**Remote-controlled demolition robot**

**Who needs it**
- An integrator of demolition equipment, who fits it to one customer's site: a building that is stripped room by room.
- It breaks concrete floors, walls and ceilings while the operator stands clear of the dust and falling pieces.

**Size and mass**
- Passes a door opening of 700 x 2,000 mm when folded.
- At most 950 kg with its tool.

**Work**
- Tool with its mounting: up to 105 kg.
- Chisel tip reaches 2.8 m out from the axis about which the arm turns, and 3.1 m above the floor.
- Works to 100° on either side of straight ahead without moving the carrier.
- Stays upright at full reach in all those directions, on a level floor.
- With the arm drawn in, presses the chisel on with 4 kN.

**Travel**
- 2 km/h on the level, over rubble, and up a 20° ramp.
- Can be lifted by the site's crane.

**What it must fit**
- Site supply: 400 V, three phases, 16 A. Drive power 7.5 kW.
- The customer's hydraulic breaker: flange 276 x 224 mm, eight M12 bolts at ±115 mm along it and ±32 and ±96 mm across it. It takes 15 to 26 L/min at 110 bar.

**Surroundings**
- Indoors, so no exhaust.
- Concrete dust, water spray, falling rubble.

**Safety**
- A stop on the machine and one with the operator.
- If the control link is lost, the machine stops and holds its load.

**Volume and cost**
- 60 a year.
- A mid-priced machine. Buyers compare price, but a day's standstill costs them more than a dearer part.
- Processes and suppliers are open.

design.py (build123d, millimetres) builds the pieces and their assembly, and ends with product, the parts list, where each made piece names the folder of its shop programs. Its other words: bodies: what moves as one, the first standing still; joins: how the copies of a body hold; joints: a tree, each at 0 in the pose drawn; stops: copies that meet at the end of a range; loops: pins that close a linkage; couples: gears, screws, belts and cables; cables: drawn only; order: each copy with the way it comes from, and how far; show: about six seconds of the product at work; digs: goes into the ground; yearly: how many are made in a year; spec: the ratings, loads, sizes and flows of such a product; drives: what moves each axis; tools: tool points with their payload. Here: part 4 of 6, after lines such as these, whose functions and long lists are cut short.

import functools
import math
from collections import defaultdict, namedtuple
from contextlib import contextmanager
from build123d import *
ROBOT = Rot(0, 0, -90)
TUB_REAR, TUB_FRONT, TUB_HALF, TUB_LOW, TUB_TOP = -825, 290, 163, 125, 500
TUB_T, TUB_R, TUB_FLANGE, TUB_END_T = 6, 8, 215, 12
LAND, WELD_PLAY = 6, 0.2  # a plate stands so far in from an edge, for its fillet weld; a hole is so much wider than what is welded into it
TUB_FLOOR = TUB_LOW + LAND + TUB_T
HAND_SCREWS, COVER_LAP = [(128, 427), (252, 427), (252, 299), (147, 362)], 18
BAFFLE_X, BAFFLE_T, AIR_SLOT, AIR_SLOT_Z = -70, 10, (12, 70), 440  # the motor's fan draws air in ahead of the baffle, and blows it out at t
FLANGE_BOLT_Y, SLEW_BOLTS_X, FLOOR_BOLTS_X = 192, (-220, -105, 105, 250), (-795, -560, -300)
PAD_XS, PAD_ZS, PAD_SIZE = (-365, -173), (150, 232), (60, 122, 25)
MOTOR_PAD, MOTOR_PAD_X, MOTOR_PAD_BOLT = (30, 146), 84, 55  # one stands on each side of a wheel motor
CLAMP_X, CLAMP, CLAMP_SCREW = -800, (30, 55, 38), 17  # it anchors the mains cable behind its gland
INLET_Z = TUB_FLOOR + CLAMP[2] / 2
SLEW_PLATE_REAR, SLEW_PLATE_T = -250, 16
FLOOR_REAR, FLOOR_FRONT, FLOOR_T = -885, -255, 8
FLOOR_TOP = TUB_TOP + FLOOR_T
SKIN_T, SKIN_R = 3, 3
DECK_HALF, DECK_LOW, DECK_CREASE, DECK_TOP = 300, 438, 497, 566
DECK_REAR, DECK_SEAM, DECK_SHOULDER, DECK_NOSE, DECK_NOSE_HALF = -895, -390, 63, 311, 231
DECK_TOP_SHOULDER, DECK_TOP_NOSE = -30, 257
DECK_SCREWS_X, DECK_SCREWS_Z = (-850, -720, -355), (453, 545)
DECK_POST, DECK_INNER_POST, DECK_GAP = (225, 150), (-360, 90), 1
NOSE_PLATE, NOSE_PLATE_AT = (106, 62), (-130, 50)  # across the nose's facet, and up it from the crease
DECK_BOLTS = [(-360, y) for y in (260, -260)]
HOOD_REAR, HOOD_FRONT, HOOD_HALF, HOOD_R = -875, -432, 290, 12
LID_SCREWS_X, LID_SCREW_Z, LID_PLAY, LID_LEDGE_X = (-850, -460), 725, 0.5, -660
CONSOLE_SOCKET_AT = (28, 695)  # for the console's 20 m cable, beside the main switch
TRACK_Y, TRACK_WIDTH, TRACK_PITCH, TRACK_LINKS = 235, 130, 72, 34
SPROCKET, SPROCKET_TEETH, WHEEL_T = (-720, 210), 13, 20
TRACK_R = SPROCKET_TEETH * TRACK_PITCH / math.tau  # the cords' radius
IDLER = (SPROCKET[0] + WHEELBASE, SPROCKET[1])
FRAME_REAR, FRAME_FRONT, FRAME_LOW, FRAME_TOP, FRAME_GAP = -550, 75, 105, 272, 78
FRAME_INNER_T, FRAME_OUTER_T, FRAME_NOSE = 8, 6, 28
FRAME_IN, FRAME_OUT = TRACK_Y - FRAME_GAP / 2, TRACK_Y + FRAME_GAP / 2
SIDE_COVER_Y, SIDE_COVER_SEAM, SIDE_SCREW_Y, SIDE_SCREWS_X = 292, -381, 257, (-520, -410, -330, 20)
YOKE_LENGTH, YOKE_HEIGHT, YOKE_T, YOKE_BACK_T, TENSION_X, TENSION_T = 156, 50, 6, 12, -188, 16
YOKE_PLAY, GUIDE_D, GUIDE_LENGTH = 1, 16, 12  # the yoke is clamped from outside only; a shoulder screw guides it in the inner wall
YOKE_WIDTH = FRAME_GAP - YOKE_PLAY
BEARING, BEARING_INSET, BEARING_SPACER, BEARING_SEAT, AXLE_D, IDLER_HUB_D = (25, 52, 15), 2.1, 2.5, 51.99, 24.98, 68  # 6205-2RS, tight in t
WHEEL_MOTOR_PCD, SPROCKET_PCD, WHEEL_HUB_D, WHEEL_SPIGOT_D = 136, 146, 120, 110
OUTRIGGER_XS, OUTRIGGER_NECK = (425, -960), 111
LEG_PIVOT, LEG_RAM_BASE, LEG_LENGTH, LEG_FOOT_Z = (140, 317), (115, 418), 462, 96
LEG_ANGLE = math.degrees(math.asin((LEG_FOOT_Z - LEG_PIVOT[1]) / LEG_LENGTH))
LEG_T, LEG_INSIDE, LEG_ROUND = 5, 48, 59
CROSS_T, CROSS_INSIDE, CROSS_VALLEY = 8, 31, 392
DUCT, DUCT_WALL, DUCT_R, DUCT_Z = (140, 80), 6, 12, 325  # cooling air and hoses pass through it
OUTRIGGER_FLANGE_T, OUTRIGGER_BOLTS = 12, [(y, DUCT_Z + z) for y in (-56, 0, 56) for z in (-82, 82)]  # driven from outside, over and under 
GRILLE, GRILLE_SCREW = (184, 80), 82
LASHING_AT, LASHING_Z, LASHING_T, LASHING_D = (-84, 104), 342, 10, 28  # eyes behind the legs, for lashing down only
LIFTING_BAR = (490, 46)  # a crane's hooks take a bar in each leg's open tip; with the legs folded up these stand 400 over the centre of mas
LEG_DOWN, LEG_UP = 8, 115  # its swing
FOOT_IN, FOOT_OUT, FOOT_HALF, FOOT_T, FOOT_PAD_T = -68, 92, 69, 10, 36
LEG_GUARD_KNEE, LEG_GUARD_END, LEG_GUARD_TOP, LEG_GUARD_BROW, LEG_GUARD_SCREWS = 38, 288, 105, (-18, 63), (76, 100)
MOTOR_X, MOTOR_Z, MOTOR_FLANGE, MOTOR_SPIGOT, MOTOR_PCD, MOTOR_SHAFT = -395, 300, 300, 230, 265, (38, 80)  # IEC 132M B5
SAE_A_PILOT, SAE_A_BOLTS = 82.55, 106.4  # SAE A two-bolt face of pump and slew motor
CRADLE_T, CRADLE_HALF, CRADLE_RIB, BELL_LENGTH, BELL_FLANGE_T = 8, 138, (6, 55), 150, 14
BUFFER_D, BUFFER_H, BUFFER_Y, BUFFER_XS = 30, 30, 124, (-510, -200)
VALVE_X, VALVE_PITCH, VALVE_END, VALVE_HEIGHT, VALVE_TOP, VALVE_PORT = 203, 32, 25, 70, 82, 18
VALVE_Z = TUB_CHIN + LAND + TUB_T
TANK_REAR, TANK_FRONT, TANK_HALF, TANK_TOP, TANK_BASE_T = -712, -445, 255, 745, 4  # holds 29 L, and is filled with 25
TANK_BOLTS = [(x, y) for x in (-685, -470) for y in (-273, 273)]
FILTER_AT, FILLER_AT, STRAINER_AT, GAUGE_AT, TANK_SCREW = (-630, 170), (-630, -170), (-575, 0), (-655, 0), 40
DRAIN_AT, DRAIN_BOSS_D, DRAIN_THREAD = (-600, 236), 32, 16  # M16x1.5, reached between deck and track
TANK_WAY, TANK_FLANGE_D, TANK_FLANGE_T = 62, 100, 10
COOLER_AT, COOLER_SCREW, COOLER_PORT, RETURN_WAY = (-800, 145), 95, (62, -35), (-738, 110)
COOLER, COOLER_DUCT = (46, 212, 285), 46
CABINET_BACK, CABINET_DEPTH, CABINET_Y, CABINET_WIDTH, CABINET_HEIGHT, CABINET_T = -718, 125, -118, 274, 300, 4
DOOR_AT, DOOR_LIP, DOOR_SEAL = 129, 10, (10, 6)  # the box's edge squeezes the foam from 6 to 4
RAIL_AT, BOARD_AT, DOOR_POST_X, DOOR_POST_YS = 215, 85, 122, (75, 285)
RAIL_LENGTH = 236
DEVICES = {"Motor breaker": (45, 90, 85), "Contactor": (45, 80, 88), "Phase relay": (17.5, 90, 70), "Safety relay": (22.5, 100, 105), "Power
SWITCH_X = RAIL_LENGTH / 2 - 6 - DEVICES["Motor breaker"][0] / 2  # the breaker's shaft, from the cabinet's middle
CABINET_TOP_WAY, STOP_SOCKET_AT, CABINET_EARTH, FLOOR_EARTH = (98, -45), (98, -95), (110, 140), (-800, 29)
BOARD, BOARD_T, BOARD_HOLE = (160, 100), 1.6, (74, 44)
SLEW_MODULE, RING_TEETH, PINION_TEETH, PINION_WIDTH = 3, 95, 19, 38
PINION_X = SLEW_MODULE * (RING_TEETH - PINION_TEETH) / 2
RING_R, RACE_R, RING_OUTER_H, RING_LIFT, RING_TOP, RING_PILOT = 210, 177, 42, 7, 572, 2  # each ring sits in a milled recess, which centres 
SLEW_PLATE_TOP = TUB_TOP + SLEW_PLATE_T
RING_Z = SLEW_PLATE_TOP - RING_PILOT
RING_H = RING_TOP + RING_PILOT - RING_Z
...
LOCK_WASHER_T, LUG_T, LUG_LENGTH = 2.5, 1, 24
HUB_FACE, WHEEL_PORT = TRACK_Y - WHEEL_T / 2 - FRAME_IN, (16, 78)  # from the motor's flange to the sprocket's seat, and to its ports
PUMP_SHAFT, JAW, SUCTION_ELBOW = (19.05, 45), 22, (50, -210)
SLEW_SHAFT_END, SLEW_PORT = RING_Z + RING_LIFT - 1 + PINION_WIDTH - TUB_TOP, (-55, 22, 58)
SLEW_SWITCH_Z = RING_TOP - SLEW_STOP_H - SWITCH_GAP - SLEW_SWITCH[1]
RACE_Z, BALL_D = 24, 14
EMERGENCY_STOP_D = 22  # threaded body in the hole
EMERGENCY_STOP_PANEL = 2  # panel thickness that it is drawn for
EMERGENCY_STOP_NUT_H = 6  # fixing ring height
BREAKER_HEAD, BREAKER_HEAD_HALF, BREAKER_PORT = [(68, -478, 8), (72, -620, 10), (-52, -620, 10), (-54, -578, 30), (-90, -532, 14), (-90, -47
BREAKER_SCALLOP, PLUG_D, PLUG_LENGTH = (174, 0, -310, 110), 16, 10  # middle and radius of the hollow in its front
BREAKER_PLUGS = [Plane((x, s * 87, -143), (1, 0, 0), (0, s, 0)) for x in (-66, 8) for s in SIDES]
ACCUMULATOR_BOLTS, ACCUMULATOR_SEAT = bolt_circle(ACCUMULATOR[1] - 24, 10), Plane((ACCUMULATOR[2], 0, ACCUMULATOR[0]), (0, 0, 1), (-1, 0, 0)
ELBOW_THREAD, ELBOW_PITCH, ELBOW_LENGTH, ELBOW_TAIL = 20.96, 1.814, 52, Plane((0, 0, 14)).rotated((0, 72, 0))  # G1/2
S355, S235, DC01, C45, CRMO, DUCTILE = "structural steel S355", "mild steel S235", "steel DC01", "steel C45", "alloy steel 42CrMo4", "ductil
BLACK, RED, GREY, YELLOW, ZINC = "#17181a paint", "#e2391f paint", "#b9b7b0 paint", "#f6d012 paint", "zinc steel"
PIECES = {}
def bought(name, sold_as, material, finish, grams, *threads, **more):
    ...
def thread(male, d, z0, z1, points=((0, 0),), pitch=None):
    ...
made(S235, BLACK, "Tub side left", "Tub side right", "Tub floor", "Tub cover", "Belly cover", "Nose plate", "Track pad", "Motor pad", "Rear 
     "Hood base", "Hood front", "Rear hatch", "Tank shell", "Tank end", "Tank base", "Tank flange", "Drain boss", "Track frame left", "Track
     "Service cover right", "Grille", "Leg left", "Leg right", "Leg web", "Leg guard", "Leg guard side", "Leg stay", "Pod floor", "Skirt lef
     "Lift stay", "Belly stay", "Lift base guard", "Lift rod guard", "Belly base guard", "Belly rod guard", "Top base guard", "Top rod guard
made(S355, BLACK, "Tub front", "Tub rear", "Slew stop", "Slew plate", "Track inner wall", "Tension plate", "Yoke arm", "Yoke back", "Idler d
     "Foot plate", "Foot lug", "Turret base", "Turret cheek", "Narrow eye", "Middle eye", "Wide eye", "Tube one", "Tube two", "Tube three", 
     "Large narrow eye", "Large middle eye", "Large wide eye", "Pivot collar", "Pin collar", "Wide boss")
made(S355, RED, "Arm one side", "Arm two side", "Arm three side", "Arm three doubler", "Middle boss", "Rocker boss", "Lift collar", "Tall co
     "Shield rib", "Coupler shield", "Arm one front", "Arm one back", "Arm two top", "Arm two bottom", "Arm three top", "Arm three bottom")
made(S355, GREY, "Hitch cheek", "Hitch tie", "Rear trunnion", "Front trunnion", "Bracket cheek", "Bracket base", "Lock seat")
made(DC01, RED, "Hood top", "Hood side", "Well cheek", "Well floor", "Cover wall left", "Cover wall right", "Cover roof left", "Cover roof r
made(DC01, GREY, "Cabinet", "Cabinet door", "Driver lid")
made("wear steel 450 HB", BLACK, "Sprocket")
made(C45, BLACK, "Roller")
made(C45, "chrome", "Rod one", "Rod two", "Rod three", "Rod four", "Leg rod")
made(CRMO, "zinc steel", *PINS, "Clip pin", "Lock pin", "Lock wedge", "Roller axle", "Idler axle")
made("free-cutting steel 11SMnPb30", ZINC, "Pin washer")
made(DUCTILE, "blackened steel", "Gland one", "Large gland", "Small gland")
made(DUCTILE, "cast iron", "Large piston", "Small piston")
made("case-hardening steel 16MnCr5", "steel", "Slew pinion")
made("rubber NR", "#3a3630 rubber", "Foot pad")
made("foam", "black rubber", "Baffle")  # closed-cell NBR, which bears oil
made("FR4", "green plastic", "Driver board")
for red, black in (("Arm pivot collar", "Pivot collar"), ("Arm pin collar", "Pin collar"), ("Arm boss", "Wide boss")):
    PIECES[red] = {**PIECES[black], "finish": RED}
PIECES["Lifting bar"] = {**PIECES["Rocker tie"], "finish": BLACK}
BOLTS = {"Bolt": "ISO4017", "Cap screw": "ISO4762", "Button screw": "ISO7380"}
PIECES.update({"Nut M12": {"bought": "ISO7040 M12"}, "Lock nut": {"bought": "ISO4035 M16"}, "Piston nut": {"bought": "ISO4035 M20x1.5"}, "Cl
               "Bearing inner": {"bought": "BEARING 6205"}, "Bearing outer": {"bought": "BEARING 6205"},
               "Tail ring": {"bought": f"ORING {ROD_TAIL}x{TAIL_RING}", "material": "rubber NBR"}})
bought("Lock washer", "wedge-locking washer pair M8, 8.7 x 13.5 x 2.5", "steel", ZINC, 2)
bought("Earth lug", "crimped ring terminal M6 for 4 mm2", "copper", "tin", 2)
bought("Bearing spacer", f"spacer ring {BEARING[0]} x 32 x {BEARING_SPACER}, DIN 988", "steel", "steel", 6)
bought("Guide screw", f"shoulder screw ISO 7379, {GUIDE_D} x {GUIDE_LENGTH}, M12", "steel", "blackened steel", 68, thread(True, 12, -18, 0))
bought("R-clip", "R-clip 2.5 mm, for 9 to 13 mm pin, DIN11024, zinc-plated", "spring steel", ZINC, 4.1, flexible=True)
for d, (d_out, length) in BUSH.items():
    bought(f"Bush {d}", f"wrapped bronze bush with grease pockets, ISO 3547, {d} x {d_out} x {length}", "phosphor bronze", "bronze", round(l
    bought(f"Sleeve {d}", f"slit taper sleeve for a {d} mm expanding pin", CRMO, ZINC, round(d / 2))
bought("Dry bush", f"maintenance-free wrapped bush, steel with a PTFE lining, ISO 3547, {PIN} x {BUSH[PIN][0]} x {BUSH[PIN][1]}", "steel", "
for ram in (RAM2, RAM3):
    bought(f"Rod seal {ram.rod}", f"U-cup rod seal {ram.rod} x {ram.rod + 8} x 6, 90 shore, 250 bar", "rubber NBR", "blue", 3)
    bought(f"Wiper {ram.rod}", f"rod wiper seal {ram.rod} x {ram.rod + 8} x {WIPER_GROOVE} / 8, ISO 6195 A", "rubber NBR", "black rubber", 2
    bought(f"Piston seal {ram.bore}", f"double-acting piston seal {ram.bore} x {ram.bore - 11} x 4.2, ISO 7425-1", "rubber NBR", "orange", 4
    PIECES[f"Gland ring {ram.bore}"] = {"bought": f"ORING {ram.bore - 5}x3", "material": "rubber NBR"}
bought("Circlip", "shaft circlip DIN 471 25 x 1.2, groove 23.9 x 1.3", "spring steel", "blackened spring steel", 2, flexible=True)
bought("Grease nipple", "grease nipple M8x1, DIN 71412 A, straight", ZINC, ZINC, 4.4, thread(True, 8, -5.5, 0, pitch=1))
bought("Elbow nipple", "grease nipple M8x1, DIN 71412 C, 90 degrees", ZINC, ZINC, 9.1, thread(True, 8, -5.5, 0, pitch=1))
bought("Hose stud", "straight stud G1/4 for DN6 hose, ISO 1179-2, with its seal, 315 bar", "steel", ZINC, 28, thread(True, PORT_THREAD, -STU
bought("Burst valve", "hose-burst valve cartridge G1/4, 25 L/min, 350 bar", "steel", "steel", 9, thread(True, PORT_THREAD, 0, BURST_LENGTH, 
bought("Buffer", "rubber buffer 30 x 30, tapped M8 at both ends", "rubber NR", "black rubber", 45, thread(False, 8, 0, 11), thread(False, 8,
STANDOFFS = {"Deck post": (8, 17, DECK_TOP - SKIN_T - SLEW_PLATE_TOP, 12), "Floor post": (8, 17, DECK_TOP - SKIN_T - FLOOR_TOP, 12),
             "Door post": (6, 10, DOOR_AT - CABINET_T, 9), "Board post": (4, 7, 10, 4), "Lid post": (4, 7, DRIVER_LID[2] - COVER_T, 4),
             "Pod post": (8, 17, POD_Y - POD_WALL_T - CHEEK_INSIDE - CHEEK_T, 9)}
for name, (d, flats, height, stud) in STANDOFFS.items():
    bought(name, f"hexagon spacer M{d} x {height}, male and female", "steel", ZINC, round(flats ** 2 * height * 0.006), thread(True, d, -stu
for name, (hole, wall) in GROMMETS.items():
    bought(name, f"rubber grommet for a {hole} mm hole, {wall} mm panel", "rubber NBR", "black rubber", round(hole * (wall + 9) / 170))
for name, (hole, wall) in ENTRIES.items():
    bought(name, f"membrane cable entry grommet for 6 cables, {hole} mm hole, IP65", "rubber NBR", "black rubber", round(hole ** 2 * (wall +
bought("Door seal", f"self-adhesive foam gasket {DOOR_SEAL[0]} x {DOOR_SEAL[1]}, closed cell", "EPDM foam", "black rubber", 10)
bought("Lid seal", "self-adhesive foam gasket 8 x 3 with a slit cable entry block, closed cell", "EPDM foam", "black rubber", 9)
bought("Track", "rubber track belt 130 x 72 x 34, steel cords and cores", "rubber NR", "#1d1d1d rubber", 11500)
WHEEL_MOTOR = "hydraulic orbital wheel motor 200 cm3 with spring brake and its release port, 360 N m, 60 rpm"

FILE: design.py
bought("Wheel motor case", WHEEL_MOTOR, "cast iron", BLACK, 9000, thread(False, 10, 0, 14, bolt_circle(WHEEL_MOTOR_PCD, 4, 45)))
bought("Wheel motor hub", WHEEL_MOTOR, "cast iron", BLACK, 4500, thread(False, 10, HUB_FACE, HUB_FACE - 12.8, bolt_circle(SPROCKET_PCD, 6)))
MOTOR = "IEC induction motor 132M B5, 7.5 kW, 1470 rpm, 400 V in delta, with a thermal switch in its winding"
bought("Motor housing", MOTOR, "aluminium", "grey paint", 40480)
bought("Motor cowl", MOTOR, "mild steel", "black paint", 1380)
bought("Motor shaft", MOTOR, C45, "steel", 4140)
bought("Bell housing", "pump bell housing 300 to SAE A, VDMA 24561", "aluminium", "aluminium", 3100, thread(False, 10, BELL_LENGTH, BELL_LENGTH - 14, bolt_circle(SAE_A_BOLTS, 2)))
COUPLING = "jaw coupling size 38, bores 38 and 19.05, 190 N m"
bought("Motor hub", COUPLING, "steel", "steel", 1500)
bought("Pump hub", COUPLING, "steel", "steel", 1200)
bought("Coupling spider", COUPLING, "polyurethane", "orange", 60)
PUMP = "load-sensing axial piston pump 18 cm3, SAE A, 180 bar, 27 L/min, with power limiter"
bought("Pump case", PUMP, "cast iron", "dark grey paint", 11500)
bought("Pump shaft", PUMP, "steel", "steel", 500)
SLEW_MOTOR = "hydraulic orbital motor 160 cm3 for a pinion: taper roller bearings for 20 kN, splined shaft, spring brake and its release port, cross-port relief 160 bar, SAE A, 310 N m"
bought("Slew motor case", SLEW_MOTOR, "cast iron", "dark grey paint", 9300, thread(False, 12, 0, -16, bolt_circle(SAE_A_BOLTS, 2)))
bought("Slew motor shaft", SLEW_MOTOR, "steel", "steel", 1200, thread(False, 10, SLEW_SHAFT_END - 0.5, SLEW_SHAFT_END - 22))
UNION = "hydraulic rotary union, 3 ways, 250 bar, with a 4-way slip ring 24 V 10 A"
bought("Union housing", UNION, DUCTILE, "dark grey paint", 2200)
bought("Union spool", UNION, "steel", "steel", 2300)
bought("Slew switch", "inductive proximity switch M12x1, 4 mm, 24 V, PNP, normally closed, IP67", "brass", "nickel", 25, thread(True, SLEW_SWITCH[0], 0, SLEW_SWITCH[1], pitch=1))
bought("Slew switch nut", "thin nut M12x1 for a proximity switch", "brass", "nickel", 4, thread(False, SLEW_SWITCH[0], 0, SWITCH_NUT_H, pitch=1))
RING = "four-point slewing ring bearing 420 x 280 x 60, sealed, inner teeth module 3 x 95"
bought("Outer ring", RING, CRMO, "blackened steel", 12500)
bought("Inner ring", RING, CRMO, "blackened steel", 11500, thread(False, 12, RING_H, RING_H - 26, bolt_circle(RING_INNER_PCD, RING_BOLTS)))
for name, sections, more in (("Chassis valve bank", 7, "; a brake-release shuttle ahead of each motor's counterbalance valves"), ("Turret valve bank", 5, "")):
    bought(name, f"load-sensing proportional valve bank, {sections} sections, coils 24 V 0.8 A, with relief and counterbalance valves and pressure sensor{more}", "cast iron", "dark grey paint", 2000 * sections + 2500, thread(False, 8, 0, 16, valve_screws(sections)))
bought("Return filter", "tank-top return filter 10 um, 40 L/min, with clog switch and flange O-ring", "aluminium", "aluminium", 900)
bought("Filler", "filler cap with breather, sieve and flange O-ring", "steel", ZINC, 250)
bought("Strainer", "flanged suction strainer 125 um, G1, with shut-off ball valve, case-drain port and flange O-ring", "aluminium", "aluminium", 750)
bought("Drain plug", "screw plug DIN 910 M16x1.5 with its sealing ring", "steel", ZINC, 40, thread(True, DRAIN_THREAD, -10, 0, pitch=1.5))
bought("Level switch", "tank-top oil level and temperature switch, 24 V", "aluminium", "aluminium", 250)
bought("Cable gland", "cable gland M25 for 13 to 18 mm cable", "brass", "nickel", 70, thread(True, 25, -9, 0, pitch=1.5))
bought("Cable clamp", "two-part cable clamp DIN 3015-2 for 17 mm, with rubber insert and cover plate", "PA6", "black plastic", 110)
bought("Oil cooler", "oil cooler 2 kW with fan 24 V 40 W", "aluminium", "black paint", 4800, thread(False, 6, 0, 14, [(0, s * COOLER_SCREW) for s in SIDES]))
bought("Din rail", "DIN rail TS 35 x 7.5", "steel", ZINC, 80)
for name, sold_as, grams in (("Motor breaker", "motor circuit breaker and isolator 400 V 16 A, with door shaft", 350), ("Contactor", "contactor 400 V 18 A, coil 24 V", 490), ("Phase relay", "phase sequence relay 400 V", 90),
                             ("Safety relay", "two-channel safety relay 24 V 8 A, with monitored manual start", 200), ("Power supply", "rail power supply 400 V to 24 V 240 W, fused", 1000), ("Mains terminal", "rail terminal group 3 phases and earth, 4 mm2", 70)):
    bought(name, sold_as, "PA6-GF30 V0", "light grey plastic", grams)
HANDLE = "door-coupling rotary handle for the isolator, 22 mm, lockable, IP65"
bought("Switch handle", HANDLE, "pa6", "red plastic", 70, thread(True, EMERGENCY_STOP_D, -13, -0.5, pitch=1.5))
bought("Switch nut", HANDLE, "pa6", "grey plastic", 4, thread(False, EMERGENCY_STOP_D, -EMERGENCY_STOP_PANEL - EMERGENCY_STOP_NUT_H, -EMERGENCY_STOP_PANEL, pitch=1.5))
# The receiver is bought as a set with its paired console and the console's 20 m cable, which the operator carries
bought("Receiver", "radio remote control receiver with whip aerial and an input for its console's cable, 24 V, CAN, 100 m, two monitored stop relays to EN 62745 and a start relay, IP65", "PC", "yellow plastic", 480)
bought("Console socket", "M12 panel connector, 5 poles, B-coded, M16x1.5, IP67", "brass", "nickel", 16, thread(True, 16, -8, 0, pitch=1.5), thread(True, 12, 5, 14, pitch=1))
bought("Console socket nut", "thin nut M16x1.5 for a panel connector", "brass", "nickel", 4, thread(False, 16, 0, SWITCH_NUT_H, pitch=1.5))
bought("Console socket cap", "screw cap for an M12 connector, with its seal, IP67", "PA6", "black plastic", 2, thread(False, 12, 5, 14, pitch=1))
bought("Stop socket", "M12 panel connector, 4 poles, M16x1.5, IP67", "brass", "nickel", 16, thread(True, 16, -8, 0, pitch=1.5), thread(True, 12, 5, 14, pitch=1))
bought("Stop plug", "M12 angled cable connector, 4 poles, keyed, IP67", "PA6", "black plastic", 20, thread(False, 12, 5, 14, pitch=1))
STOP = "emergency stop button 22 mm, 40 mm head, twist release, 2 NC"
bought("Stop body", STOP, "pa6", "black plastic", 14, thread(True, EMERGENCY_STOP_D, -13, -0.5, pitch=1.5))
bought("Stop head", STOP, "pa6", "red plastic", 14)
bought("Stop nut", STOP, "pa6", "grey plastic", 4, thread(False, EMERGENCY_STOP_D, -EMERGENCY_STOP_PANEL - EMERGENCY_STOP_NUT_H, -EMERGENCY_STOP_PANEL, pitch=1.5))
bought("Stop contacts", STOP, "pa6", "grey plastic", 28)
bought("Work lamp", "sealed LED work lamp 24 V 18 W", "aluminium", "white", 380, thread(False, 6, -LAMP_DEPTH, 12 - LAMP_DEPTH, LAMP_SCREWS))
bought("Quick coupler", "flat-face quick coupling 1/2 inch with bulkhead and hose ends", "steel", ZINC, 650, thread(True, 22, -ARM_T, 0, pitch=1.5))
bought("Dust cap", "tethered dust cap for a 1/2 inch quick coupling", "TPE", "#e8431f plastic", 15)
BREAKER = "solid-body hydraulic breaker, percussion cylinder 110 bar, 15 to 26 L/min, 45 mm chisel"
bought("Breaker body", BREAKER, DUCTILE, YELLOW, 54000,
       [{"male": False, "d": 8, "pitch": PITCH[8], "from": list(ACCUMULATOR_SEAT.from_local_coords((*p, 0))), "to": list(ACCUMULATOR_SEAT.from_local_coords((*p, -18)))} for p in ACCUMULATOR_BOLTS],
       [{"male": False, "d": PLUG_D, "pitch": 1.5, "from": list(seat.origin), "to": list(seat.offset(-PLUG_LENGTH).origin)} for seat in BREAKER_PLUGS],
       thread(False, ELBOW_THREAD, BREAKER_PORT[2] + 34, BREAKER_PORT[2] + 20, [(BREAKER_PORT[0], s * BREAKER_PORT[1]) for s in SIDES], ELBOW_PITCH))
bought("Hose elbow", "swivel elbow G1/2 for DN12 hose, 315 bar", "steel", ZINC, 150, thread(True, ELBOW_THREAD, -8, 0, pitch=ELBOW_PITCH))
bought("Breaker plug", BREAKER, "steel", ZINC, 13, thread(True, PLUG_D, -PLUG_LENGTH, 0, pitch=1.5))
bought("Accumulator", BREAKER, "steel", YELLOW, 3500)
bought("Wear bush", BREAKER, "steel", "steel", 2100)
bought("Retainer pin", BREAKER, "steel", "steel", 300)
bought("Chisel", BREAKER, CRMO, "#4a4038 steel", 6200)
bought("Hammer piston", BREAKER, "steel", "steel", 3600)

# ================================================================ where each copy sits, what holds it, and how it goes in
PLACES, BODIES, JOINS, JOINTS, LOOPS, DRIVES, COUPLES, STOPS, ORDER = defaultdict(list), {"chassis": []}, [], [], [], [], [], [], [[]]
HERE = Location()
SPRUNG_IN = {"in_place": "opened"}  # seals, grommets and caps are closed rings, stretched or folded into their seats
UP, DOWN, AHEAD, BACK, LEFT, RIGHT = (0, 0, 1), (0, 0, -1), (1, 0, 0), (-1, 0, 0), (0, 1, 0), (0, -1, 0)


def point(place, p=(0, 0, 0)):
    return [round(v, 4) for v in (ROBOT * place * Pos(*p)).position]


def direction(place, way):
    return [round(v, 6) for v in (ROBOT * place * Pos(*way)).position - (ROBOT * place).position]


def link(origin, angle=0):
    """The frame of a link: x along it, y across the robot."""
    return Pos(origin[0], 0, origin[1]) * Rot(0, -angle, 0)


def across(p, y, side=1):
    """At p of a link's plane and y beside it, z pointing to that side."""
    return Pos(p[0], y, p[1]) * Rot(-90 * side, 0, 0)


def upright(y0, y1):
    """A flat side plate between y0 and y1."""
    return Location(front(max(y0, y1)))


def crosswise(x, z=0):
    """A flat plate across the robot, from x forward."""
    return Location(Plane((x, 0, z), (0, 1, 0), (1, 0, 0)))


def step(names, place, way, travel, **how):
    """way is a direction in place, or a list of moves; the first of a group needs none."""
    moves = {} if way is None or not ORDER[-1] else {"path": [direction(place, move) for move in way]} if isinstance(way, list) else {"from": direction(place, way), "travel": travel}
    ORDER[-1].append({"put": names, **moves, **how})


def copy(piece, body, place):
    PLACES[piece].append(ROBOT * place)
    BODIES.setdefault(body, []).append(name := f"{piece}-{len(PLACES[piece])}")
    return name


def put(piece, body, place, way=UP, travel=300, how=None, **joins):
    """One copy, or a list of them in one step; way is in the first copy's own frame. joins: kind=[the copies that it is joined to]."""
    places = place if isinstance(place, list) else [place]
    names = [copy(piece, body, p) for p in places]
    step(names, places[0], way, travel, **(how or {}))
    JOINS.extend([name, other, kind] for name in names for kind, others in joins.items() for other in others)
    return names if isinstance(place, list) else names[0]


def unit(place, way, travel, *parts):
    """The parts (piece, body) or (piece, body, place in the unit) of one bought unit."""
    step(names := [copy(piece, body, place * own[0] if own else place) for piece, body, *own in parts], place, way, travel)
    return names


@contextmanager
def aside(name, place=HERE, way=UP, travel=600, **how):
    """Builds a group aside, and puts it in."""
    ORDER.append([])
    yield
    steps = ORDER.pop()
    ORDER[-1].append({"group": name, "steps": steps})
    moves = {} if len(ORDER[-1]) == 1 else {"path": [direction(place, move) for move in way]} if isinstance(way, list) else {"from": direction(place, way), "travel": travel}
    ORDER[-1].append({"put": ["@" + name], **moves, **how})


def screws(kind, d, length, body, place, points=((0, 0),), way=UP, travel=None):
    # What has no lock nut or lock washer is set with threadlocker, glands and fittings too; it isn't listed as a join
    name = f"{kind} M{d}x{length}"
    PIECES[name] = {"bought": f"{BOLTS[kind]} M{d}x{length}"}
    return put(name, body, [place * Pos(*p) for p in points], way, travel or length + 12)


def clinched(sheet_copy, body, place, points=((0, 0),)):
    """Nuts that are pressed into the face on which place stands."""
    put("Clinch nut", body, [place * Pos(*p) for p in points], UP, 15, press=[sheet_copy])


def hinge(name, on, place, span=None, axis=RIGHT, **more):
    """Positive turns lift a link's far end."""
    JOINTS.append({"name": name, "type": "hinge", "on": on, "moves": name, "at": point(place), "axis": direction(place, axis), **({"range": span} if span else {}), **more})


def slide(name, on, place, axis, span, **more):
    JOINTS.append({"name": name, "type": "slide", "on": on, "moves": name, "at": point(place), "axis": direction(place, axis), "range": [round(v, 3) for v in span], **more})


def drive(joint, by, rated, peak, speed, brake=True):
    # Slew and wheel motors have spring brakes; a cylinder's "brake" is its counterbalance valve and the hose-burst cartridges in its ports
    DRIVES.append({"joint": joint, "by": by, "rated": rated, "peak": peak, "speed": speed, "brake": brake})


def bushes(tube_copy, body, place, d, length, piece=None):
    """Two bushes, pressed into the ends of a boss that lies across place."""
    for s in SIDES:
        put(piece or f"Bush {d}", body, place * across((0, 0), s * max(length / 2 - 1 - BUSH[d][1], 0.25), s), UP, BUSH[d][1] + 30, press=[tube_copy])


def on_bearings(hub, body, place, width, axle_piece):
    """Two sealed ball bearings in a wheel that lies across place, its axle, and a spacer outside each inner ring."""
    seats = [place * across((0, 0), s * (width / 2 - SEAT_DEPTH), s) for s in SIDES]
    for seat in seats:
        JOINS.append([unit(seat, UP, 40, ("Bearing outer", body), ("Bearing inner", "chassis"))[0], hub, "press"])
    put(axle_piece, "chassis", place * across((0, 0), -(width + 1) / 2), UP, 100)
    for seat in seats:
        put("Bearing spacer", "chassis", seat * Pos(0, 0, BEARING[2]), UP, 20)


def collars(piece, body, place, p, y, plates):
    return [put(piece, body, place * across(p, s * y, s), UP, 40, weld=[plate]) for s, plate in zip(SIDES, plates)]


def pinned(piece, body, place, side=1, greased_from=None):
    """A pin from that side, with its grease nipple; expander sleeve, washer and bolt from the other. Behind a wall the nipple is angled, and points up that slope."""
    d, half = PINS[piece]
    head = place * across((0, 0), side * half, -side)
    tail = head * Pos(0, 0, 2 * half + PIN_FLOAT)
    put(piece, body, head, DOWN, 2 * half + 30)
    put("Grease nipple" if greased_from is None else "Elbow nipple", body, head * Pos(0, 0, -PIN_HEAD[1]) * Rot(0, 0, greased_from or 0) * Rot(180, 0, 0), UP, 30)
    put(f"Sleeve {d}", body, tail, UP, 30)
    put("Pin washer", body, tail, UP, 30)
    screws("Bolt", 10, 20, body, tail * Pos(0, 0, PIN_HEAD[1]))


EYES = {NARROW: "Narrow eye", MIDDLE: "Middle eye", WIDE: "Wide eye"}
RAM_PIECES = {RAM1: ("Tube one", "Rod one"), RAM2: ("Tube two", "Rod two"), RAM3: ("Tube three", "Rod three"), RAM4: ("Tube four", "Rod four"), LEG_RAM: ("Leg tube", "Leg rod")}
AXIAL = Rot(0, 90, 0)  # lays a turned piece along a cylinder
FITTED = {}  # for each cylinder: its frame at the base pin and at the rod pin, and its two hose ends


def cylinder(name, ram, plane, base, tip, on, works, eyes, swing, speed, way, travel=300, flip=False, pulls=False, stays=(), **more):
    """Builds a cylinder aside and lays it between base and tip; its guard side is up, or down with flip. It lifts by pushing, unless it pulls."""
    barrel, plunger, size, length = name + " barrel", name + " rod", "Large" if is_large(ram) else "Small", math.dist(base, tip)
    at = plane * link(base, heading(base, tip)) * Rot(180 * flip, 0, 0)
    far, out, gland_place = at * Pos(length, 0, 0) * Rot(0, 0, 180), at * Pos(length - ram.closed, 0, 0) * AXIAL, at * AXIAL * Pos(0, 0, gland_at(ram))
    gland_piece = "Gland one" if ram == RAM1 else size + " gland"
    d, eye_pieces = (PIVOT, ["Large " + EYES[width].lower() for width in eyes]) if is_large(ram) else (PIN, [EYES[width] for width in eyes])
    seats = [at * AXIAL * Pos(0, 0, z) * Rot(0, 0, angle) * Pos(-outside(ram) / 2 - PORT_RISE, 0, 0) * Rot(90 - 90 * s, 0, 0) * Pos(0, 0, -PORT_HOLE) for (z, angle), s in zip(ports(ram), SIDES)]
    with aside(name, at, way, travel):
        shell = put(RAM_PIECES[ram][0], barrel, at * AXIAL)
        for seat in seats:
            put("Port boss", barrel, seat, BACK, 40, weld=[shell])
        cap = put(size + " base", barrel, at * AXIAL, DOWN, 40, weld=[shell])
        eye = put(eye_pieces[0], barrel, at * across((0, 0), -eyes[0] / 2), BACK, 40, weld=[cap])
        if stays:
            on_tube = stays[0] in ("Leg stay", "Belly stay")
            put(stays[0], barrel, at * upright(-STAY_T / 2, STAY_T / 2), LEFT, 60, weld=[shell if on_tube else eye])
        bushes(eye, barrel, at, d, eyes[0], "Dry bush" if ram == LEG_RAM else None)
        with aside(name + " plunger", at, AHEAD, ram.stroke + 120):
            bar = put(RAM_PIECES[ram][1], plunger, out)
            eye = put(eye_pieces[1], plunger, far * across((0, 0), -eyes[1] / 2), BACK, 40, weld=[bar])
            if stays[1:]:
                put(stays[1], plunger, far * upright(-STAY_T / 2, STAY_T / 2), LEFT, 60, weld=[eye])
            bushes(eye, plunger, far, d, eyes[1])
            with aside(name + " head", at, BACK, ram.stroke + 120):
                head = put(gland_piece, barrel, gland_place)
                for piece, z in ((f"Rod seal {ram.rod}", ROD_SEAL_AT), (f"Wiper {ram.rod}", WIPER_AT), (f"Gland ring {ram.bore}", GLAND_RING_AT + 2)):
                    put(piece, barrel, gland_place * Pos(0, 0, z), None, how=SPRUNG_IN)
            put("Tail ring", plunger, out * Pos(0, 0, PISTON_FRONT - TAIL_RING_SEAT[1] / 2), DOWN, 50)
            disc = put(size + " piston", plunger, out * Pos(0, 0, PISTON_BACK), DOWN, 60)
            put(f"Piston seal {ram.bore}", plunger, out * Pos(0, 0, PISTON_BACK + PISTON_LENGTH / 2 - 2), None, how=SPRUNG_IN)
            put("Piston nut", plunger, out * Pos(0, 0, PISTON_BACK - 10), DOWN, 30)
        for seat in seats:
            put("Burst valve", barrel, seat * Pos(0, 0, PORT_LENGTH - PORT_TAP), UP, PORT_TAP + 2)
            put("Hose stud", barrel, seat * Pos(0, 0, PORT_LENGTH), UP, STUD_THREAD + 2)
    PIECES[RAM_PIECES[ram][0]]["threads"] = thread(False, ram.bore + 4, gland_at(ram) + GLAND_INSIDE, gland_at(ram) + GLAND_SEAT + 3, pitch=GLAND_PITCH)
    PIECES[RAM_PIECES[ram][1]]["threads"] = thread(True, ROD_TAIL, RAM_FLOOR, PISTON_BACK + PISTON_THREAD + TAIL_PITCH, pitch=TAIL_PITCH)
    PIECES[size + " piston"]["threads"] = thread(False, ROD_TAIL, 0, PISTON_THREAD, pitch=TAIL_PITCH)
    PIECES[gland_piece]["threads"] = thread(True, ram.bore + 4, GLAND_SEAT, GLAND_INSIDE - 3, pitch=GLAND_PITCH)
    hinge(barrel, on, plane * link(base), swing)
    slide(plunger, barrel, far, BACK, [ram.closed - length, ram.closed + ram.stroke - length], **more)
    LOOPS.append({"between": [plunger, works], "at": point(far), "axis": direction(far, LEFT)})
    STOPS.extend([{"joint": plunger, "at": JOINTS[-1]["range"][0], "between": [bar, cap]}, {"joint": plunger, "at": JOINTS[-1]["range"][1], "between": [disc, head]}])
    FITTED[name] = (at, far, [seat * Pos(0, 0, PORT_LENGTH + STUD_TAIL) for seat in seats])
    force = PRESSURE / 10 * math.pi / 4 * (ram.bore ** 2 - pulls * ram.rod ** 2)
    drive(plunger, [shell, disc], round(0.9 * force, -2), round(force, -2), speed)  # in motion, seals and back pressure take a tenth


def guarded(name, rod_pieces, base_pieces, base_screw=STAY_SCREW):
    """The telescoping halves of a cylinder's guard, each screwed to its stay."""
    at, far, _ = FITTED[name]
    for place, body, pieces, height, x in ((far, name + " rod", rod_pieces, GUARD_INNER, STAY_SCREW), (at, name + " barrel", base_pieces, GUARD_OUTER, base_screw)):
        for piece in pieces:
            put(piece, body, place, UP, 100)
        if pieces:
            screws("Button screw", 6, 8 + 4 * len(pieces), body, place * Pos(x, 0, height + SKIN_T * len(pieces)))


# ---------------------------------------------------------------- chassis tub
C = "chassis"
with aside("tub"):
    floor = put("Tub floor", C, HERE)
    walls = [put(piece, C, HERE, way, 100, weld=[floor]) for piece, way in (("Tub side left", LEFT), ("Tub side right", RIGHT))]
    put("Tub front", C, crosswise(TUB_FRONT), UP, 100, weld=[floor, *walls])
    put("Tub rear", C, crosswise(TUB_REAR - TUB_END_T), DOWN, 100, weld=[floor, *walls])
    for s, wall in zip(SIDES, walls):
        pad_face = upright(s * TUB_HALF, s * (TUB_HALF + PAD_SIZE[2]))
        put("Track pad", C, [Pos(x, 0, 0) * pad_face for x in PAD_XS], (0, 0, -s), 100, weld=[wall])
        put("Motor pad", C, [Pos(SPROCKET[0] + k * MOTOR_PAD_X, 0, SPROCKET[1]) * pad_face for k in SIDES], (0, 0, -s), 100, weld=[wall])
INLET = crosswise(TUB_REAR - TUB_END_T, INLET_Z) * Rot(0, 180, 0)
put("Cable gland", C, INLET, UP, 40)
put("Cable clamp", C, Pos(CLAMP_X, 0, TUB_FLOOR), UP, 400)
screws("Cap screw", 8, 45, C, Pos(0, 0, TUB_FLOOR + CLAMP[2]), CLAMP_SCREWS)

# ---------------------------------------------------------------- outriggers: each is built aside with its two legs, and bolted to the tub
LEG_FOOT = polar(LEG_LENGTH, LEG_ANGLE, LEG_PIVOT)
LEGS = {}
for end, x, turn in zip(("front", "rear"), OUTRIGGER_XS, (0, 180)):
    rig = Pos(x, 0, 0) * Rot(0, 0, turn)
    with aside(end + " outrigger", rig, AHEAD, 200):
        duct = put("Outrigger duct", C, rig * crosswise(-OUTRIGGER_NECK))
        flange = put("Outrigger flange", C, rig * crosswise(-OUTRIGGER_NECK - OUTRIGGER_FLANGE_T), DOWN, 60, weld=[duct])
        for s in SIDES:
            put("Lashing eye", C, rig * Pos(0, 0, LASHING_Z + LASHING_T * (s < 0)) * Rot(90 - 90 * s, 0, 0), LEFT, 80, weld=[duct, flange])
        plates = [put("Inner cross plate", C, rig * crosswise(-CROSS_INSIDE - CROSS_T), UP, 120, weld=[duct]), put("Outer cross plate", C, rig * crosswise(CROSS_INSIDE), UP, 60, weld=[duct])]
        planes = [rig * Rot(0, 0, 90 * s) for s in SIDES]
        hubs = [put("Wide boss", C, plane * across(LEG_PIVOT, s * WIDE / 2, -s), UP, 120, weld=plates) for s, plane in zip(SIDES, planes)]
        for plane, hub in zip(planes, hubs):
            bushes(hub, C, plane * link(LEG_PIVOT), PIVOT, WIDE)
        put("Duct grommet", C, [rig * Pos(*p, DUCT_Z + DUCT[1] / 2 - DUCT_WALL) for p in corners(*DUCT_WAY)], None, how=SPRUNG_IN)
        put("Grille", C, rig * crosswise(CROSS_INSIDE + CROSS_T, DUCT_Z), UP, 60)
        screws("Button screw", 6, 12, C, rig * crosswise(CROSS_INSIDE + CROSS_T + SKIN_T, DUCT_Z), [(s * GRILLE_SCREW, 0) for s in SIDES])
        for s, plane in zip(SIDES, planes):
            where = f"{end} {'left' if (s > 0) == (turn == 0) else 'right'}"
            leg, foot, ram, at, sole = where + " leg", where + " foot", where + " cylinder", plane * link(LEG_PIVOT, LEG_ANGLE), plane * link(LEG_FOOT)
            LEGS[ram] = (rig, plane, s)
            cylinder(ram, LEG_RAM, plane, LEG_RAM_BASE, LEG_FOOT, C, leg, (NARROW, MIDDLE), [-7, 119], 46, UP, 150, stays=["Leg stay"])
            seat = plane * across(LEG_RAM_BASE, -s * (CROSS_INSIDE + CROSS_T), s)
            put("Clip pin", C, seat, DOWN, 110)
            put("Circlip", C, seat * Pos(0, 0, CLIP_AT + 0.05), UP, 20)
            with aside(leg, FITTED[ram][0], AHEAD, 560):
                halves = [put("Leg left", leg, at)]
                halves.append(put("Leg right", leg, at, RIGHT, 60, weld=halves))
                collars("Pivot collar", leg, at, (0, 0), LEG_INSIDE + LEG_T, halves)
                collars("Pin collar", leg, at, (LEG_LENGTH, 0), LEG_INSIDE + LEG_T, halves)
                put("Lifting bar", leg, at * across(LIFTING_BAR, -LEG_INSIDE), AHEAD, 60, weld=halves)
                put("Leg web", leg, at * Pos(0, 0, LAND - LEG_ROUND), DOWN, 60, weld=halves)
            pinned("Leg pin", leg, at, -s)  # its head faces away from the tub
            with aside(foot, sole, DOWN, 100):
                plate = put("Foot plate", foot, sole * Pos(0, 0, FOOT_PAD_T - LEG_FOOT_Z))
                put("Foot lug", foot, [sole * upright(k * ARM_INSIDE, k * (ARM_INSIDE + ARM_T)) for k in SIDES], LEFT, 60, weld=[plate])
                put("Foot pad", foot, sole * Pos(0, 0, -LEG_FOOT_Z) * upright(0, FOOT_HALF - 2), RIGHT, 60, glue=[plate])
            pinned("Foot pin", leg, sole, s)
            with aside(ram + " guard", FITTED[ram][0], UP, 200):
                put("Leg guard side", ram + " barrel", FITTED[ram][0], RIGHT, 60, weld=[put("Leg guard", ram + " barrel", FITTED[ram][0])])
            screws("Button screw", 6, 12, ram + " barrel", FITTED[ram][0] * Pos(0, 0, LEG_GUARD_TOP), [(u, 0) for u in LEG_GUARD_SCREWS])
            hinge(leg, C, at, [-LEG_DOWN, LEG_UP])  # 28 degrees a second, 5.7 kN at the foot
            hinge(foot, leg, sole, [-8, LEG_DOWN], slack=True, after={ram + " rod": -30})  # it hangs free on its pin, and the floor levels it
            STOPS.append({"joint": foot, "at": LEG_DOWN, "between": [plate, halves[0]]})
    screws("Bolt", 12, 25, C, rig * crosswise(-OUTRIGGER_NECK), OUTRIGGER_BOLTS)

# ---------------------------------------------------------------- power unit and chassis valves, lowered into the tub
FLANGE = Location(Plane((MOTOR_X, 0, MOTOR_Z), (0, -1, 0), (-1, 0, 0)))
PUMP_FACE = FLANGE * Pos(0, 0, BELL_LENGTH) * Rot(0, 180, 0)

with aside("power unit", HERE, UP, 450):
    plate = put("Cradle plate", C, FLANGE * Pos(0, 0, BELL_FLANGE_T))
    for s in SIDES:
        rail = put("Cradle rail", C, Pos(0, s * BUFFER_Y, TUB_FLOOR + BUFFER_H), DOWN, 60, weld=[plate])
        put("Cradle rib", C, Pos(0, 0, TUB_FLOOR + BUFFER_H + CRADLE_T) * upright(s * CRADLE_HALF, s * (CRADLE_HALF + CRADLE_RIB[0])), (0, 0, -s), 60, weld=[plate, rail])
    feet = [(x, s * BUFFER_Y) for x in BUFFER_XS for s in SIDES]
    put("Buffer", C, [Pos(*p, TUB_FLOOR) for p in feet], DOWN, 40)
    screws("Bolt", 8, 16, C, Pos(0, 0, TUB_FLOOR + BUFFER_H + CRADLE_T), feet)
    put("Bell housing", C, FLANGE, DOWN, 260)
    with aside("motor", FLANGE, DOWN, 260):
        motor, cowl, shaft = unit(FLANGE, None, 0, ("Motor housing", C), ("Motor cowl", C), ("Motor shaft", "pump motor"))
        jaw = Pos(0, 0, MOTOR_SHAFT[1])
        hubs = unit(FLANGE, UP, 120, ("Motor hub", "pump motor", jaw), ("Coupling spider", "pump motor", jaw), ("Pump hub", "pump motor", jaw * Pos(0, 0, JAW + 2) * Rot(0, 0, 45) * Rot(0, 180, 0)))
    screws("Bolt", 12, 55, C, FLANGE * Pos(0, 0, BELL_FLANGE_T + CRADLE_T), bolt_circle(MOTOR_PCD, 4, 45))
    for p in bolt_circle(MOTOR_PCD, 4, 45):
        put("Nut M12", C, FLANGE * Pos(*p, -14) * Rot(180, 0, 0), [(0, 0, 21), (p[0], 0, 0) if p[1] > 0 else (-0.4 * p[0], 60, 0)])
    _, spindle = unit(PUMP_FACE, DOWN, 80, ("Pump case", C), ("Pump shaft", "pump motor", Rot(0, 0, -45)))
    screws("Cap screw", 10, 25, C, PUMP_FACE * Pos(0, 0, -13) * Rot(0, 180, 0), bolt_circle(SAE_A_BOLTS, 2))
    put("Baffle", C, crosswise(BAFFLE_X), UP, 130, glue=[cowl])
    JOINS += [[hubs[0], shaft, "press"], [hubs[2], spindle, "press"]]  # each hub is a tight push on its key, with a set screw as sold
hinge("pump motor", C, FLANGE, axis=UP)
drive("pump motor", [motor, shaft], 49, 120, 8820, brake=False)
screws("Bolt", 8, 16, C, Pos(0, 0, TUB_FLOOR - TUB_T) * Rot(180, 0, 0), feet)
LOW_VALVES = Pos(VALVE_X, 0, VALVE_Z) * Rot(0, 0, 90)
put("Chassis valve bank", C, LOW_VALVES, [(0, 8, 0), (0, 0, 450)])
screws("Bolt", 8, 16, C, LOW_VALVES * Pos(0, 0, -TUB_T) * Rot(180, 0, 0), valve_screws(7))

# ---------------------------------------------------------------- slew drive
SLEW_MOTOR_AT = Pos(PINION_X, 0, TUB_TOP) * Rot(0, 0, -90)
with aside("slew drive", HERE, UP, 260):
    plate = put("Slew plate", C, Pos(0, 0, TUB_TOP))
    posts = put("Slew stop", C, [Rot(0, 0, 180 + s * SLEW_RANGE) * Pos(SLEW_STOP_R, s * SLEW_STOP[1], SLEW_PLATE_TOP) for s in SIDES], UP, 60, weld=[plate])
    put("Slew switch", C, [Pos(*p, SLEW_SWITCH_Z) for p in SLEW_SWITCHES], UP, 60)
    for z, way in ((SLEW_PLATE_TOP, UP), (TUB_TOP - SWITCH_NUT_H, DOWN)):
        put("Slew switch nut", C, [Pos(*p, z) for p in SLEW_SWITCHES], way, 20)
    case, spindle = unit(SLEW_MOTOR_AT, DOWN, 100, ("Slew motor case", C), ("Slew motor shaft", "slew pinion", Rot(0, 0, 90)))
    screws("Cap screw", 12, 30, C, SLEW_MOTOR_AT * Pos(0, 0, SLEW_PLATE_T), bolt_circle(SAE_A_BOLTS, 2))
    pinion = put("Slew pinion", "slew pinion", Pos(PINION_X, 0, TUB_TOP + SLEW_SHAFT_END - PINION_WIDTH), UP, 60)
    put("Pin washer", "slew pinion", Pos(PINION_X, 0, TUB_TOP + SLEW_SHAFT_END), UP, 20)
    screws("Bolt", 10, 25, "slew pinion", Pos(PINION_X, 0, TUB_TOP + SLEW_SHAFT_END + PIN_HEAD[1]))
    unit(HERE, UP, 100, ("Union housing", C), ("Union spool", "slew"))
    screws("Cap screw", 8, 20, C, Pos(0, 0, SLEW_PLATE_TOP + 10), UNION_SCREWS)
    _, gear = unit(Pos(0, 0, RING_Z), UP, 130, ("Outer ring", C), ("Inner ring", "slew"))
    screws("Cap screw", 12, 55, C, Pos(0, 0, RING_Z + RING_OUTER_H), bolt_circle(RING_OUTER_PCD, RING_BOLTS, 15))
    put("Deck post", C, [Pos(DECK_POST[0], s * DECK_POST[1], SLEW_PLATE_TOP) for s in SIDES], UP, 70)
UNDER_FLANGE = Pos(0, 0, TUB_TOP - TUB_T) * Rot(180, 0, 0)
screws("Bolt", 12, 20, C, UNDER_FLANGE, [(x, s * FLANGE_BOLT_Y) for x in SLEW_BOLTS_X for s in SIDES])
hinge("slew", C, Pos(0, 0, RING_Z + RACE_Z), [-SLEW_RANGE, SLEW_RANGE], UP)
hinge("slew pinion", C, SLEW_MOTOR_AT, axis=UP)
COUPLES.append({"follows": "slew pinion", "drive": "slew", "ratio": RING_TEETH / PINION_TEETH, "between": [pinion, gear]})
drive("slew", [case, spindle], 1450, 1700, 34)  # 310 N m, and 360 at its relief valves, through 5 to 1 less friction

# ---------------------------------------------------------------- rear floor with tank, cooler and cabinet
CABINET = Location(Plane((CABINET_BACK, CABINET_Y, FLOOR_TOP), (0, 1, 0), (1, 0, 0)))
INSIDE = CABINET * Pos(0, 0, -CABINET_T) * Rot(0, 180, 0)  # on the back wall, facing the door
COOLER_PLACE = Pos(*COOLER_AT, FLOOR_TOP)
RECEIVER = CABINET * Pos(0, CABINET_HEIGHT, -CABINET_DEPTH / 2) * Rot(-90, 0, 0)
TOP_WAY, STOP_SOCKET = [CABINET * Pos(x, CABINET_HEIGHT, z) * Rot(turn, 0, 0) for (x, z), turn in ((CABINET_TOP_WAY, 90), (STOP_SOCKET_AT, -90))]
STOP_PLUG, DOOR = STOP_SOCKET * Rot(0, 0, -45), INSIDE * Pos(0, 0, DOOR_AT - CABINET_T)
TANK_SEATS = {piece: Pos(*p, TANK_TOP + TANK_FLANGE_T) for piece, p in (("Return filter", FILTER_AT), ("Filler", FILLER_AT), ("Level switch", GAUGE_AT))}
TANK_SEATS["Strainer"] = Pos(*STRAINER_AT, FLOOR_TOP - TANK_FLANGE_T) * Rot(180, 0, 0)
EARTH_LUGS = [INSIDE * Pos(*CABINET_EARTH, k * LUG_T) * Rot(0, 0, 90 - 180 * k) for k in (0, 1)] + [Pos(*FLOOR_EARTH, TUB_TOP) * Rot(180, 0, 0)]
DEVICE_X = {}


def driver(body, place):
    put("Board post", body, [place * Pos(*p) for p in BOARD_SCREWS], UP, 140)
    put("Driver board", body, place * Pos(0, 0, STANDOFFS["Board post"][2]), UP, 140)
    screws("Button screw", 4, 8, body, place * Pos(0, 0, STANDOFFS["Board post"][2] + BOARD_T), BOARD_SCREWS, travel=140)


with aside("rear floor", HERE, UP, 120):
    floor = put("Rear floor", C, Pos(0, 0, TUB_TOP))
    for s in SIDES:
        put("Floor side", C, upright(s * FLOOR_HALF, s * (FLOOR_HALF + FLOOR_T)), (0, 0, -s), 60, weld=[floor])
    for turn in (0, 180):
        put("Cooler duct", C, COOLER_PLACE * Pos(-(COOLER[0] + COOLER_DUCT) / 2, 0, 0) * Rot(0, 0, turn), UP, 60, weld=[floor])
    with aside("tank", HERE, UP, 300):
        shell = put("Tank shell", C, HERE)
        ends = [put("Tank end", C, crosswise(x), way, 60, weld=[shell]) for x, way in ((TANK_FRONT - LAND - SKIN_T, UP), (TANK_REAR + LAND, DOWN))]
        bottom = put("Tank base", C, Pos(0, 0, FLOOR_TOP), DOWN, 60, weld=[shell, *ends])
        for piece, place in TANK_SEATS.items():
            put("Tank flange", C, place * Pos(0, 0, -TANK_FLANGE_T), UP, 40, weld=[bottom if piece == "Strainer" else shell])
        put("Drain boss", C, Pos(*DRAIN_AT, TUB_TOP), DOWN, 40, weld=[bottom])
        put("Drain plug", C, Pos(*DRAIN_AT, TUB_TOP) * Rot(180, 0, 0), UP, 20)
        for piece, place in TANK_SEATS.items():
            put(piece, C, place, UP, 180)
            screws("Cap screw", 6, 12, C, place * Pos(0, 0, 5), TANK_SCREWS)
    screws("Bolt", 8, 12, C, Pos(0, 0, FLOOR_TOP + TANK_BASE_T), TANK_BOLTS)
    put("Floor post", C, [Pos(*p, FLOOR_TOP) for p in FLOOR_POSTS], UP, 70)
    put("Oil cooler", C, COOLER_PLACE, UP, 300)
    with aside("cabinet", HERE, UP, 300):
        box = put("Cabinet", C, CABINET)
        clinched(box, C, CABINET, DOOR_POSTS + [(-CABINET_EARTH[0], CABINET_EARTH[1])])
        clinched(box, C, Pos(0, 0, FLOOR_TOP + CABINET_T), CABINET_SCREWS)
        clinched(box, C, RECEIVER * Pos(0, 0, -CABINET_T) * Rot(180, 0, 0), [(x, 0) for x, _ in RECEIVER_SCREWS])
        for place in EARTH_LUGS[:2]:
            put("Earth lug", C, place, UP, 140)
        screws("Cap screw", 6, 12, C, EARTH_LUGS[1] * Pos(0, 0, LUG_T), travel=140)
        put("Roof entry plate", C, TOP_WAY, None, how=SPRUNG_IN)
        put("Stop socket", C, STOP_SOCKET, UP, 20)
        rail = put("Din rail", C, INSIDE * Pos(0, RAIL_AT, 0), UP, 140)
        screws("Button screw", 4, 6, C, INSIDE * Pos(0, 0, 1), RAIL_SCREWS, travel=140)
        x = 6 - RAIL_LENGTH / 2
        for name, (width, _, _) in DEVICES.items():
            put(name, C, INSIDE * Pos(x, RAIL_AT, 0), UP, 140, snap=[rail])
            DEVICE_X[name], x = x + width / 2, x + width + 1
        driver(C, INSIDE * Pos(0, BOARD_AT, 0))
        put("Door post", C, [INSIDE * Pos(*p) for p in DOOR_POSTS], UP, 150)
        put("Receiver", C, RECEIVER, UP, 40)
        screws("Button screw", 6, 16, C, RECEIVER * Pos(0, 0, 4), [(x, 0) for x, _ in RECEIVER_SCREWS])
    screws("Cap screw", 6, 20, C, Pos(0, 0, TUB_TOP) * Rot(180, 0, 0), [(x, -y) for x, y in CABINET_SCREWS + COOLER_SCREWS])
    put("Earth lug", C, EARTH_LUGS[2], UP, 20)
    screws("Cap screw", 6, 10, C, EARTH_LUGS[2] * Pos(0, 0, LUG_T))
    for piece, p in (("Entry plate", CABINET_ENTRY), ("Floor grommet", RETURN_WAY)):
        put(piece, C, Pos(*p, TUB_TOP), None, how=SPRUNG_IN)
for s in SIDES:
    spots, way = [(x, s * FLANGE_BOLT_Y) for x in FLOOR_BOLTS_X], [(0, 0, 100), (0, s * 150, 0)]
    put("Lock washer", C, [UNDER_FLANGE * Pos(*p) for p in spots], way)
    screws("Bolt", 8, 16, C, UNDER_FLANGE * Pos(0, 0, LOCK_WASHER_T), spots, way)

# ---------------------------------------------------------------- track units
WHEEL_MOTORS = {}
for s, hand in zip(SIDES, ("left", "right")):
    name, idler, inner, outer = hand + " track", hand + " idler", s * (FRAME_IN - FRAME_INNER_T), s * (FRAME_OUT + FRAME_OUTER_T)
    WHEEL_MOTORS[hand] = face = across(SPROCKET, s * FRAME_IN, s) * Rot(0, 0, 90 - 90 * s)
    with aside(name + " unit", HERE, (0, s, 0), 250):
        wall = put("Track inner wall", C, upright(inner, s * FRAME_IN))
        frame = put("Track frame " + hand, C, HERE, (0, s, 0), 120, weld=[wall])
        put("Track end plate", C, Location(Plane((FRAME_REAR - FRAME_INNER_T * (s > 0), s * FRAME_IN, 0), (0, s, 0), (s, 0, 0))), AHEAD, 140, weld=[wall, frame])
        put("Tension plate", C, Pos(0, s * TRACK_Y, 0) * crosswise(TENSION_X - TENSION_T, IDLER[1]), RIGHT, 200, weld=[wall, frame])
        tip = Pos(IDLER[0] - YOKE_LENGTH - YOKE_BACK_T, s * TRACK_Y, IDLER[1]) * Rot(0, -90, 0)
        with aside(name + " tensioner", HERE, [(-90, 0, 0), (0, 0, -200)]):
            screws("Bolt", 16, 100, C, tip * Pos(0, 0, 100))
            put("Lock nut", C, Pos(TENSION_X - TENSION_T, s * TRACK_Y, IDLER[1]) * Rot(0, -90, 0), DOWN, 100)
        for k, p in enumerate(ROLLERS, 1):
            roller, at = f"{hand} roller {k}", Pos(0, s * TRACK_Y, 0) * link(p)
            with aside(roller, HERE, DOWN, 120):
                on_bearings(put("Roller", roller, at * across((0, 0), -ROLLER_WIDTH / 2)), roller, at, ROLLER_WIDTH, "Roller axle")
            screws("Bolt", 12, 25, C, across(p, outer, s))
            screws("Bolt", 12, 25, C, across(p, inner, -s))
            hinge(roller, C, at, axis=LEFT)
        at = Pos(0, s * (TRACK_Y + YOKE_PLAY / 2), 0) * link(IDLER)
        with aside(idler + " yoke", HERE, AHEAD, 300):
            back = put("Yoke back", C, at * crosswise(-YOKE_LENGTH - YOKE_BACK_T))
            put("Yoke arm", C, [at * upright(k * YOKE_WIDTH / 2, k * (YOKE_WIDTH / 2 - YOKE_T)) for k in SIDES], AHEAD, 60, weld=[back])
            with aside(idler, HERE, AHEAD, 200):
                disc = put("Idler disc", idler, at * across((0, 0), -WHEEL_T / 2))
                on_bearings(put("Idler hub", idler, at * across((0, 0), -IDLER_HUB / 2), UP, 80, weld=[disc]), idler, at, IDLER_HUB, "Idler axle")
        screws("Bolt", 12, 30, C, across(IDLER, outer, s))
        put("Guide screw", C, across(IDLER, s * (FRAME_IN + YOKE_PLAY), -s), UP, 40)
        motor = unit(face, UP, 200, ("Wheel motor case", C), ("Wheel motor hub", name))
        screws("Cap screw", 10, 20, C, face * Pos(0, 0, -FRAME_INNER_T) * Rot(0, 180, 0), bolt_circle(WHEEL_MOTOR_PCD, 4, 45))
    screws("Bolt", 12, 30, C, across((0, 0), s * FRAME_IN, s), [(x, -s * z) for x, z in FRAME_BOLTS + MOTOR_BOLTS], travel=130)
    sprocket = put("Sprocket", name, across(SPROCKET, s * (FRAME_IN + HUB_FACE), s), UP, 100)
    screws("Cap screw", 10, 30, name, face * Pos(0, 0, HUB_FACE + WHEEL_T), bolt_circle(SPROCKET_PCD, 6))
    for piece in ("Side cover ", "Service cover "):
        put(piece + hand, C, HERE, (0, s, 0), 80)
    screws("Button screw", 6, 10, C, Pos(0, s * SIDE_SCREW_Y, FRAME_TOP + SKIN_T), [(x, 0) for x in SIDE_SCREWS_X])
    belt = put("Track", C, Pos(SPROCKET[0], s * TRACK_Y, SPROCKET[1]), None, how={"in_place": "wound"})
    hinge(name, C, Pos(0, s * TRACK_Y, 0) * link(SPROCKET), axis=LEFT)
    hinge(idler, C, at, axis=LEFT)
    COUPLES.append({"follows": idler, "drive": name, "between": [disc, sprocket], "belt": belt})
    drive(name, motor, 360, 480, round(math.degrees(2400e3 / 3600 / TRACK_R)))  # 2.4 km/h

# The hoses are connected through the hand holes, which are then closed
for s in SIDES:
    put("Tub cover", C, upright(s * TUB_HALF, s * (TUB_HALF + COVER_T)), (0, 0, -s), 160)
    screws("Button screw", 6, 8, C, across((0, 0), s * (TUB_HALF + COVER_T), s), [(x, -s * z) for x, z in HAND_SCREWS])
put("Belly cover", C, Pos(0, 0, TUB_FLOOR - TUB_T - POD_T), DOWN, 40)
screws("Button screw", 8, 12, C, Pos(0, 0, TUB_FLOOR - TUB_T - POD_T) * Rot(180, 0, 0), BELLY_SCREWS)

# ---------------------------------------------------------------- deck
# Where the folds of a deck, hood, cover, box or guard meet, the seam is welded and dressed; a join within one piece can't be listed
put("Front deck left", C, HERE, LEFT, 330)
NOSE_FACET = Location(Plane((DECK_NOSE, 0, DECK_CREASE), (0, 1, 0), (DECK_TOP - DECK_CREASE, 0, DECK_NOSE - DECK_TOP_NOSE)))
put("Nose plate", C, NOSE_FACET * Pos(*NOSE_PLATE_AT), UP, 30, glue=[put("Front deck right", C, HERE, RIGHT, 330)])
screws("Button screw", 8, 16, C, Pos(0, 0, DECK_TOP), [(x, s * y) for x, y in (DECK_POST, DECK_INNER_POST) for s in SIDES])
screws("Bolt", 8, 16, C, Pos(0, 0, DECK_TOP), DECK_BOLTS)
CONSOLE_SOCKET = crosswise(HOOD_REAR) * Pos(*CONSOLE_SOCKET_AT) * Rot(0, 180, 30)
with aside("rear body", HERE, UP, 460):
    deck = put("Rear deck", C, HERE)
    base = put("Hood base", C, HERE, UP, 60, weld=[deck])
    for wall, x in zip((base, put("Hood front", C, HERE, AHEAD, 60, weld=[deck, base])), LID_SCREWS_X):
        for s in SIDES:
            clinched(wall, C, across((x, LID_SCREW_Z), s * (HOOD_HALF - SKIN_T), -s))
    clinched(base, C, crosswise(HOOD_REAR + SKIN_T), HATCH_SCREWS)
    put("Console socket", C, CONSOLE_SOCKET, UP, 20)
    put("Console socket nut", C, CONSOLE_SOCKET * Pos(0, 0, -SKIN_T - SWITCH_NUT_H), DOWN, 20)
    put("Console socket cap", C, CONSOLE_SOCKET, UP, 20)
for s in SIDES:
    screws("Button screw", 8, 12, C, across((0, 0), s * DECK_HALF, s), [(x, -s * z) for x in DECK_SCREWS_X for z in DECK_SCREWS_Z])
with aside("door", DOOR, [(0, 0, 15), (0, 330, 0)]):
    put("Door seal", C, DOOR, DOWN, 30, glue=[put("Cabinet door", C, DOOR)])
    put("Switch handle", C, DOOR * Pos(-SWITCH_X, RAIL_AT, COVER_T), UP, 30)
    put("Switch nut", C, DOOR * Pos(-SWITCH_X, RAIL_AT, COVER_T), DOWN, 30)
screws("Button screw", 6, 12, C, DOOR * Pos(0, 0, COVER_T), DOOR_POSTS, travel=50)
put("Rear hatch", C, crosswise(HOOD_REAR - COVER_T), DOWN, 40)
screws("Button screw", 6, 10, C, crosswise(HOOD_REAR - COVER_T) * Rot(0, 180, 0), [(-y, z) for y, z in HATCH_SCREWS])

# ---------------------------------------------------------------- turret
with aside("turret", HERE, UP, 100):
    base = put("Turret base", "slew", Pos(0, 0, RING_TOP))
    lug = put("Slew stop", "slew", Pos(-SLEW_STOP_R, 0, RING_TOP - SLEW_STOP_H), DOWN, 60, weld=[base])
    cheeks = [put("Turret cheek", "slew", upright(s * CHEEK_INSIDE, s * (CHEEK_INSIDE + CHEEK_T)), LEFT, 60, weld=[base]) for s in SIDES]
    for p in (SHOULDER, RAM1_BASE, RAM2_BASE):
        collars("Pivot collar", "slew", HERE, p, CHEEK_INSIDE + CHEEK_T, cheeks)
STOPS += [{"joint": "slew", "at": s * SLEW_RANGE, "between": [lug, post]} for s, post in zip(SIDES, posts)]
screws("Cap screw", 12, 35, "slew", Pos(0, 0, TURRET_TOP), bolt_circle(RING_INNER_PCD, RING_BOLTS))
put("Grease nipple", "slew", Pos(*MESH_NIPPLE, TURRET_TOP), UP, 20)

# ---------------------------------------------------------------- arm
def linkage(one, two, three, tool):
    """For these slopes of the three arms and the tool: the pivots, the rocker's slope, and the two pins of each cylinder."""
    elbow = polar(ARM1_LENGTH, one, SHOULDER)
    wrist = polar(ARM2_LENGTH, two, elbow)
    pivot, rocker = polar(ARM3_LENGTH, three, wrist), on_link(wrist, three, ARM3_ROCKER_PIN)
    foot = on_link(pivot, tool, HITCH_PIN)
    span = math.dist(rocker, foot)
    slope = heading(rocker, foot) + math.degrees(math.acos((ROCKER_LENGTH ** 2 + span ** 2 - PUSH_LINK ** 2) / (2 * ROCKER_LENGTH * span)))
    return (elbow, wrist, pivot, rocker, foot), slope, [(RAM1_BASE, on_link(SHOULDER, one, ARM1_EAR)), (RAM2_BASE, on_link(elbow, two, ARM2_LIFT_PIN)),
                                                        (on_link(elbow, two, ARM2_RAM_PIN), on_link(wrist, three, ARM3_PULL_PIN)), (on_link(wrist, three, ARM3_RAM_PIN), on_link(rocker, slope, ROCKER_RAM_PIN))]


(ELBOW, WRIST, TOOL_PIVOT, ROCKER_PIVOT, LINK_FOOT), ROCKER_ANGLE, RAM_PINS = linkage(ARM1_ANGLE, ARM2_ANGLE, ARM3_ANGLE, TOOL_ANGLE)
(_, EAR_PIN), (_, LIFT_PIN), (BELLY_PIN, PULL_PIN), (TOP_PIN, TILT_PIN) = RAM_PINS
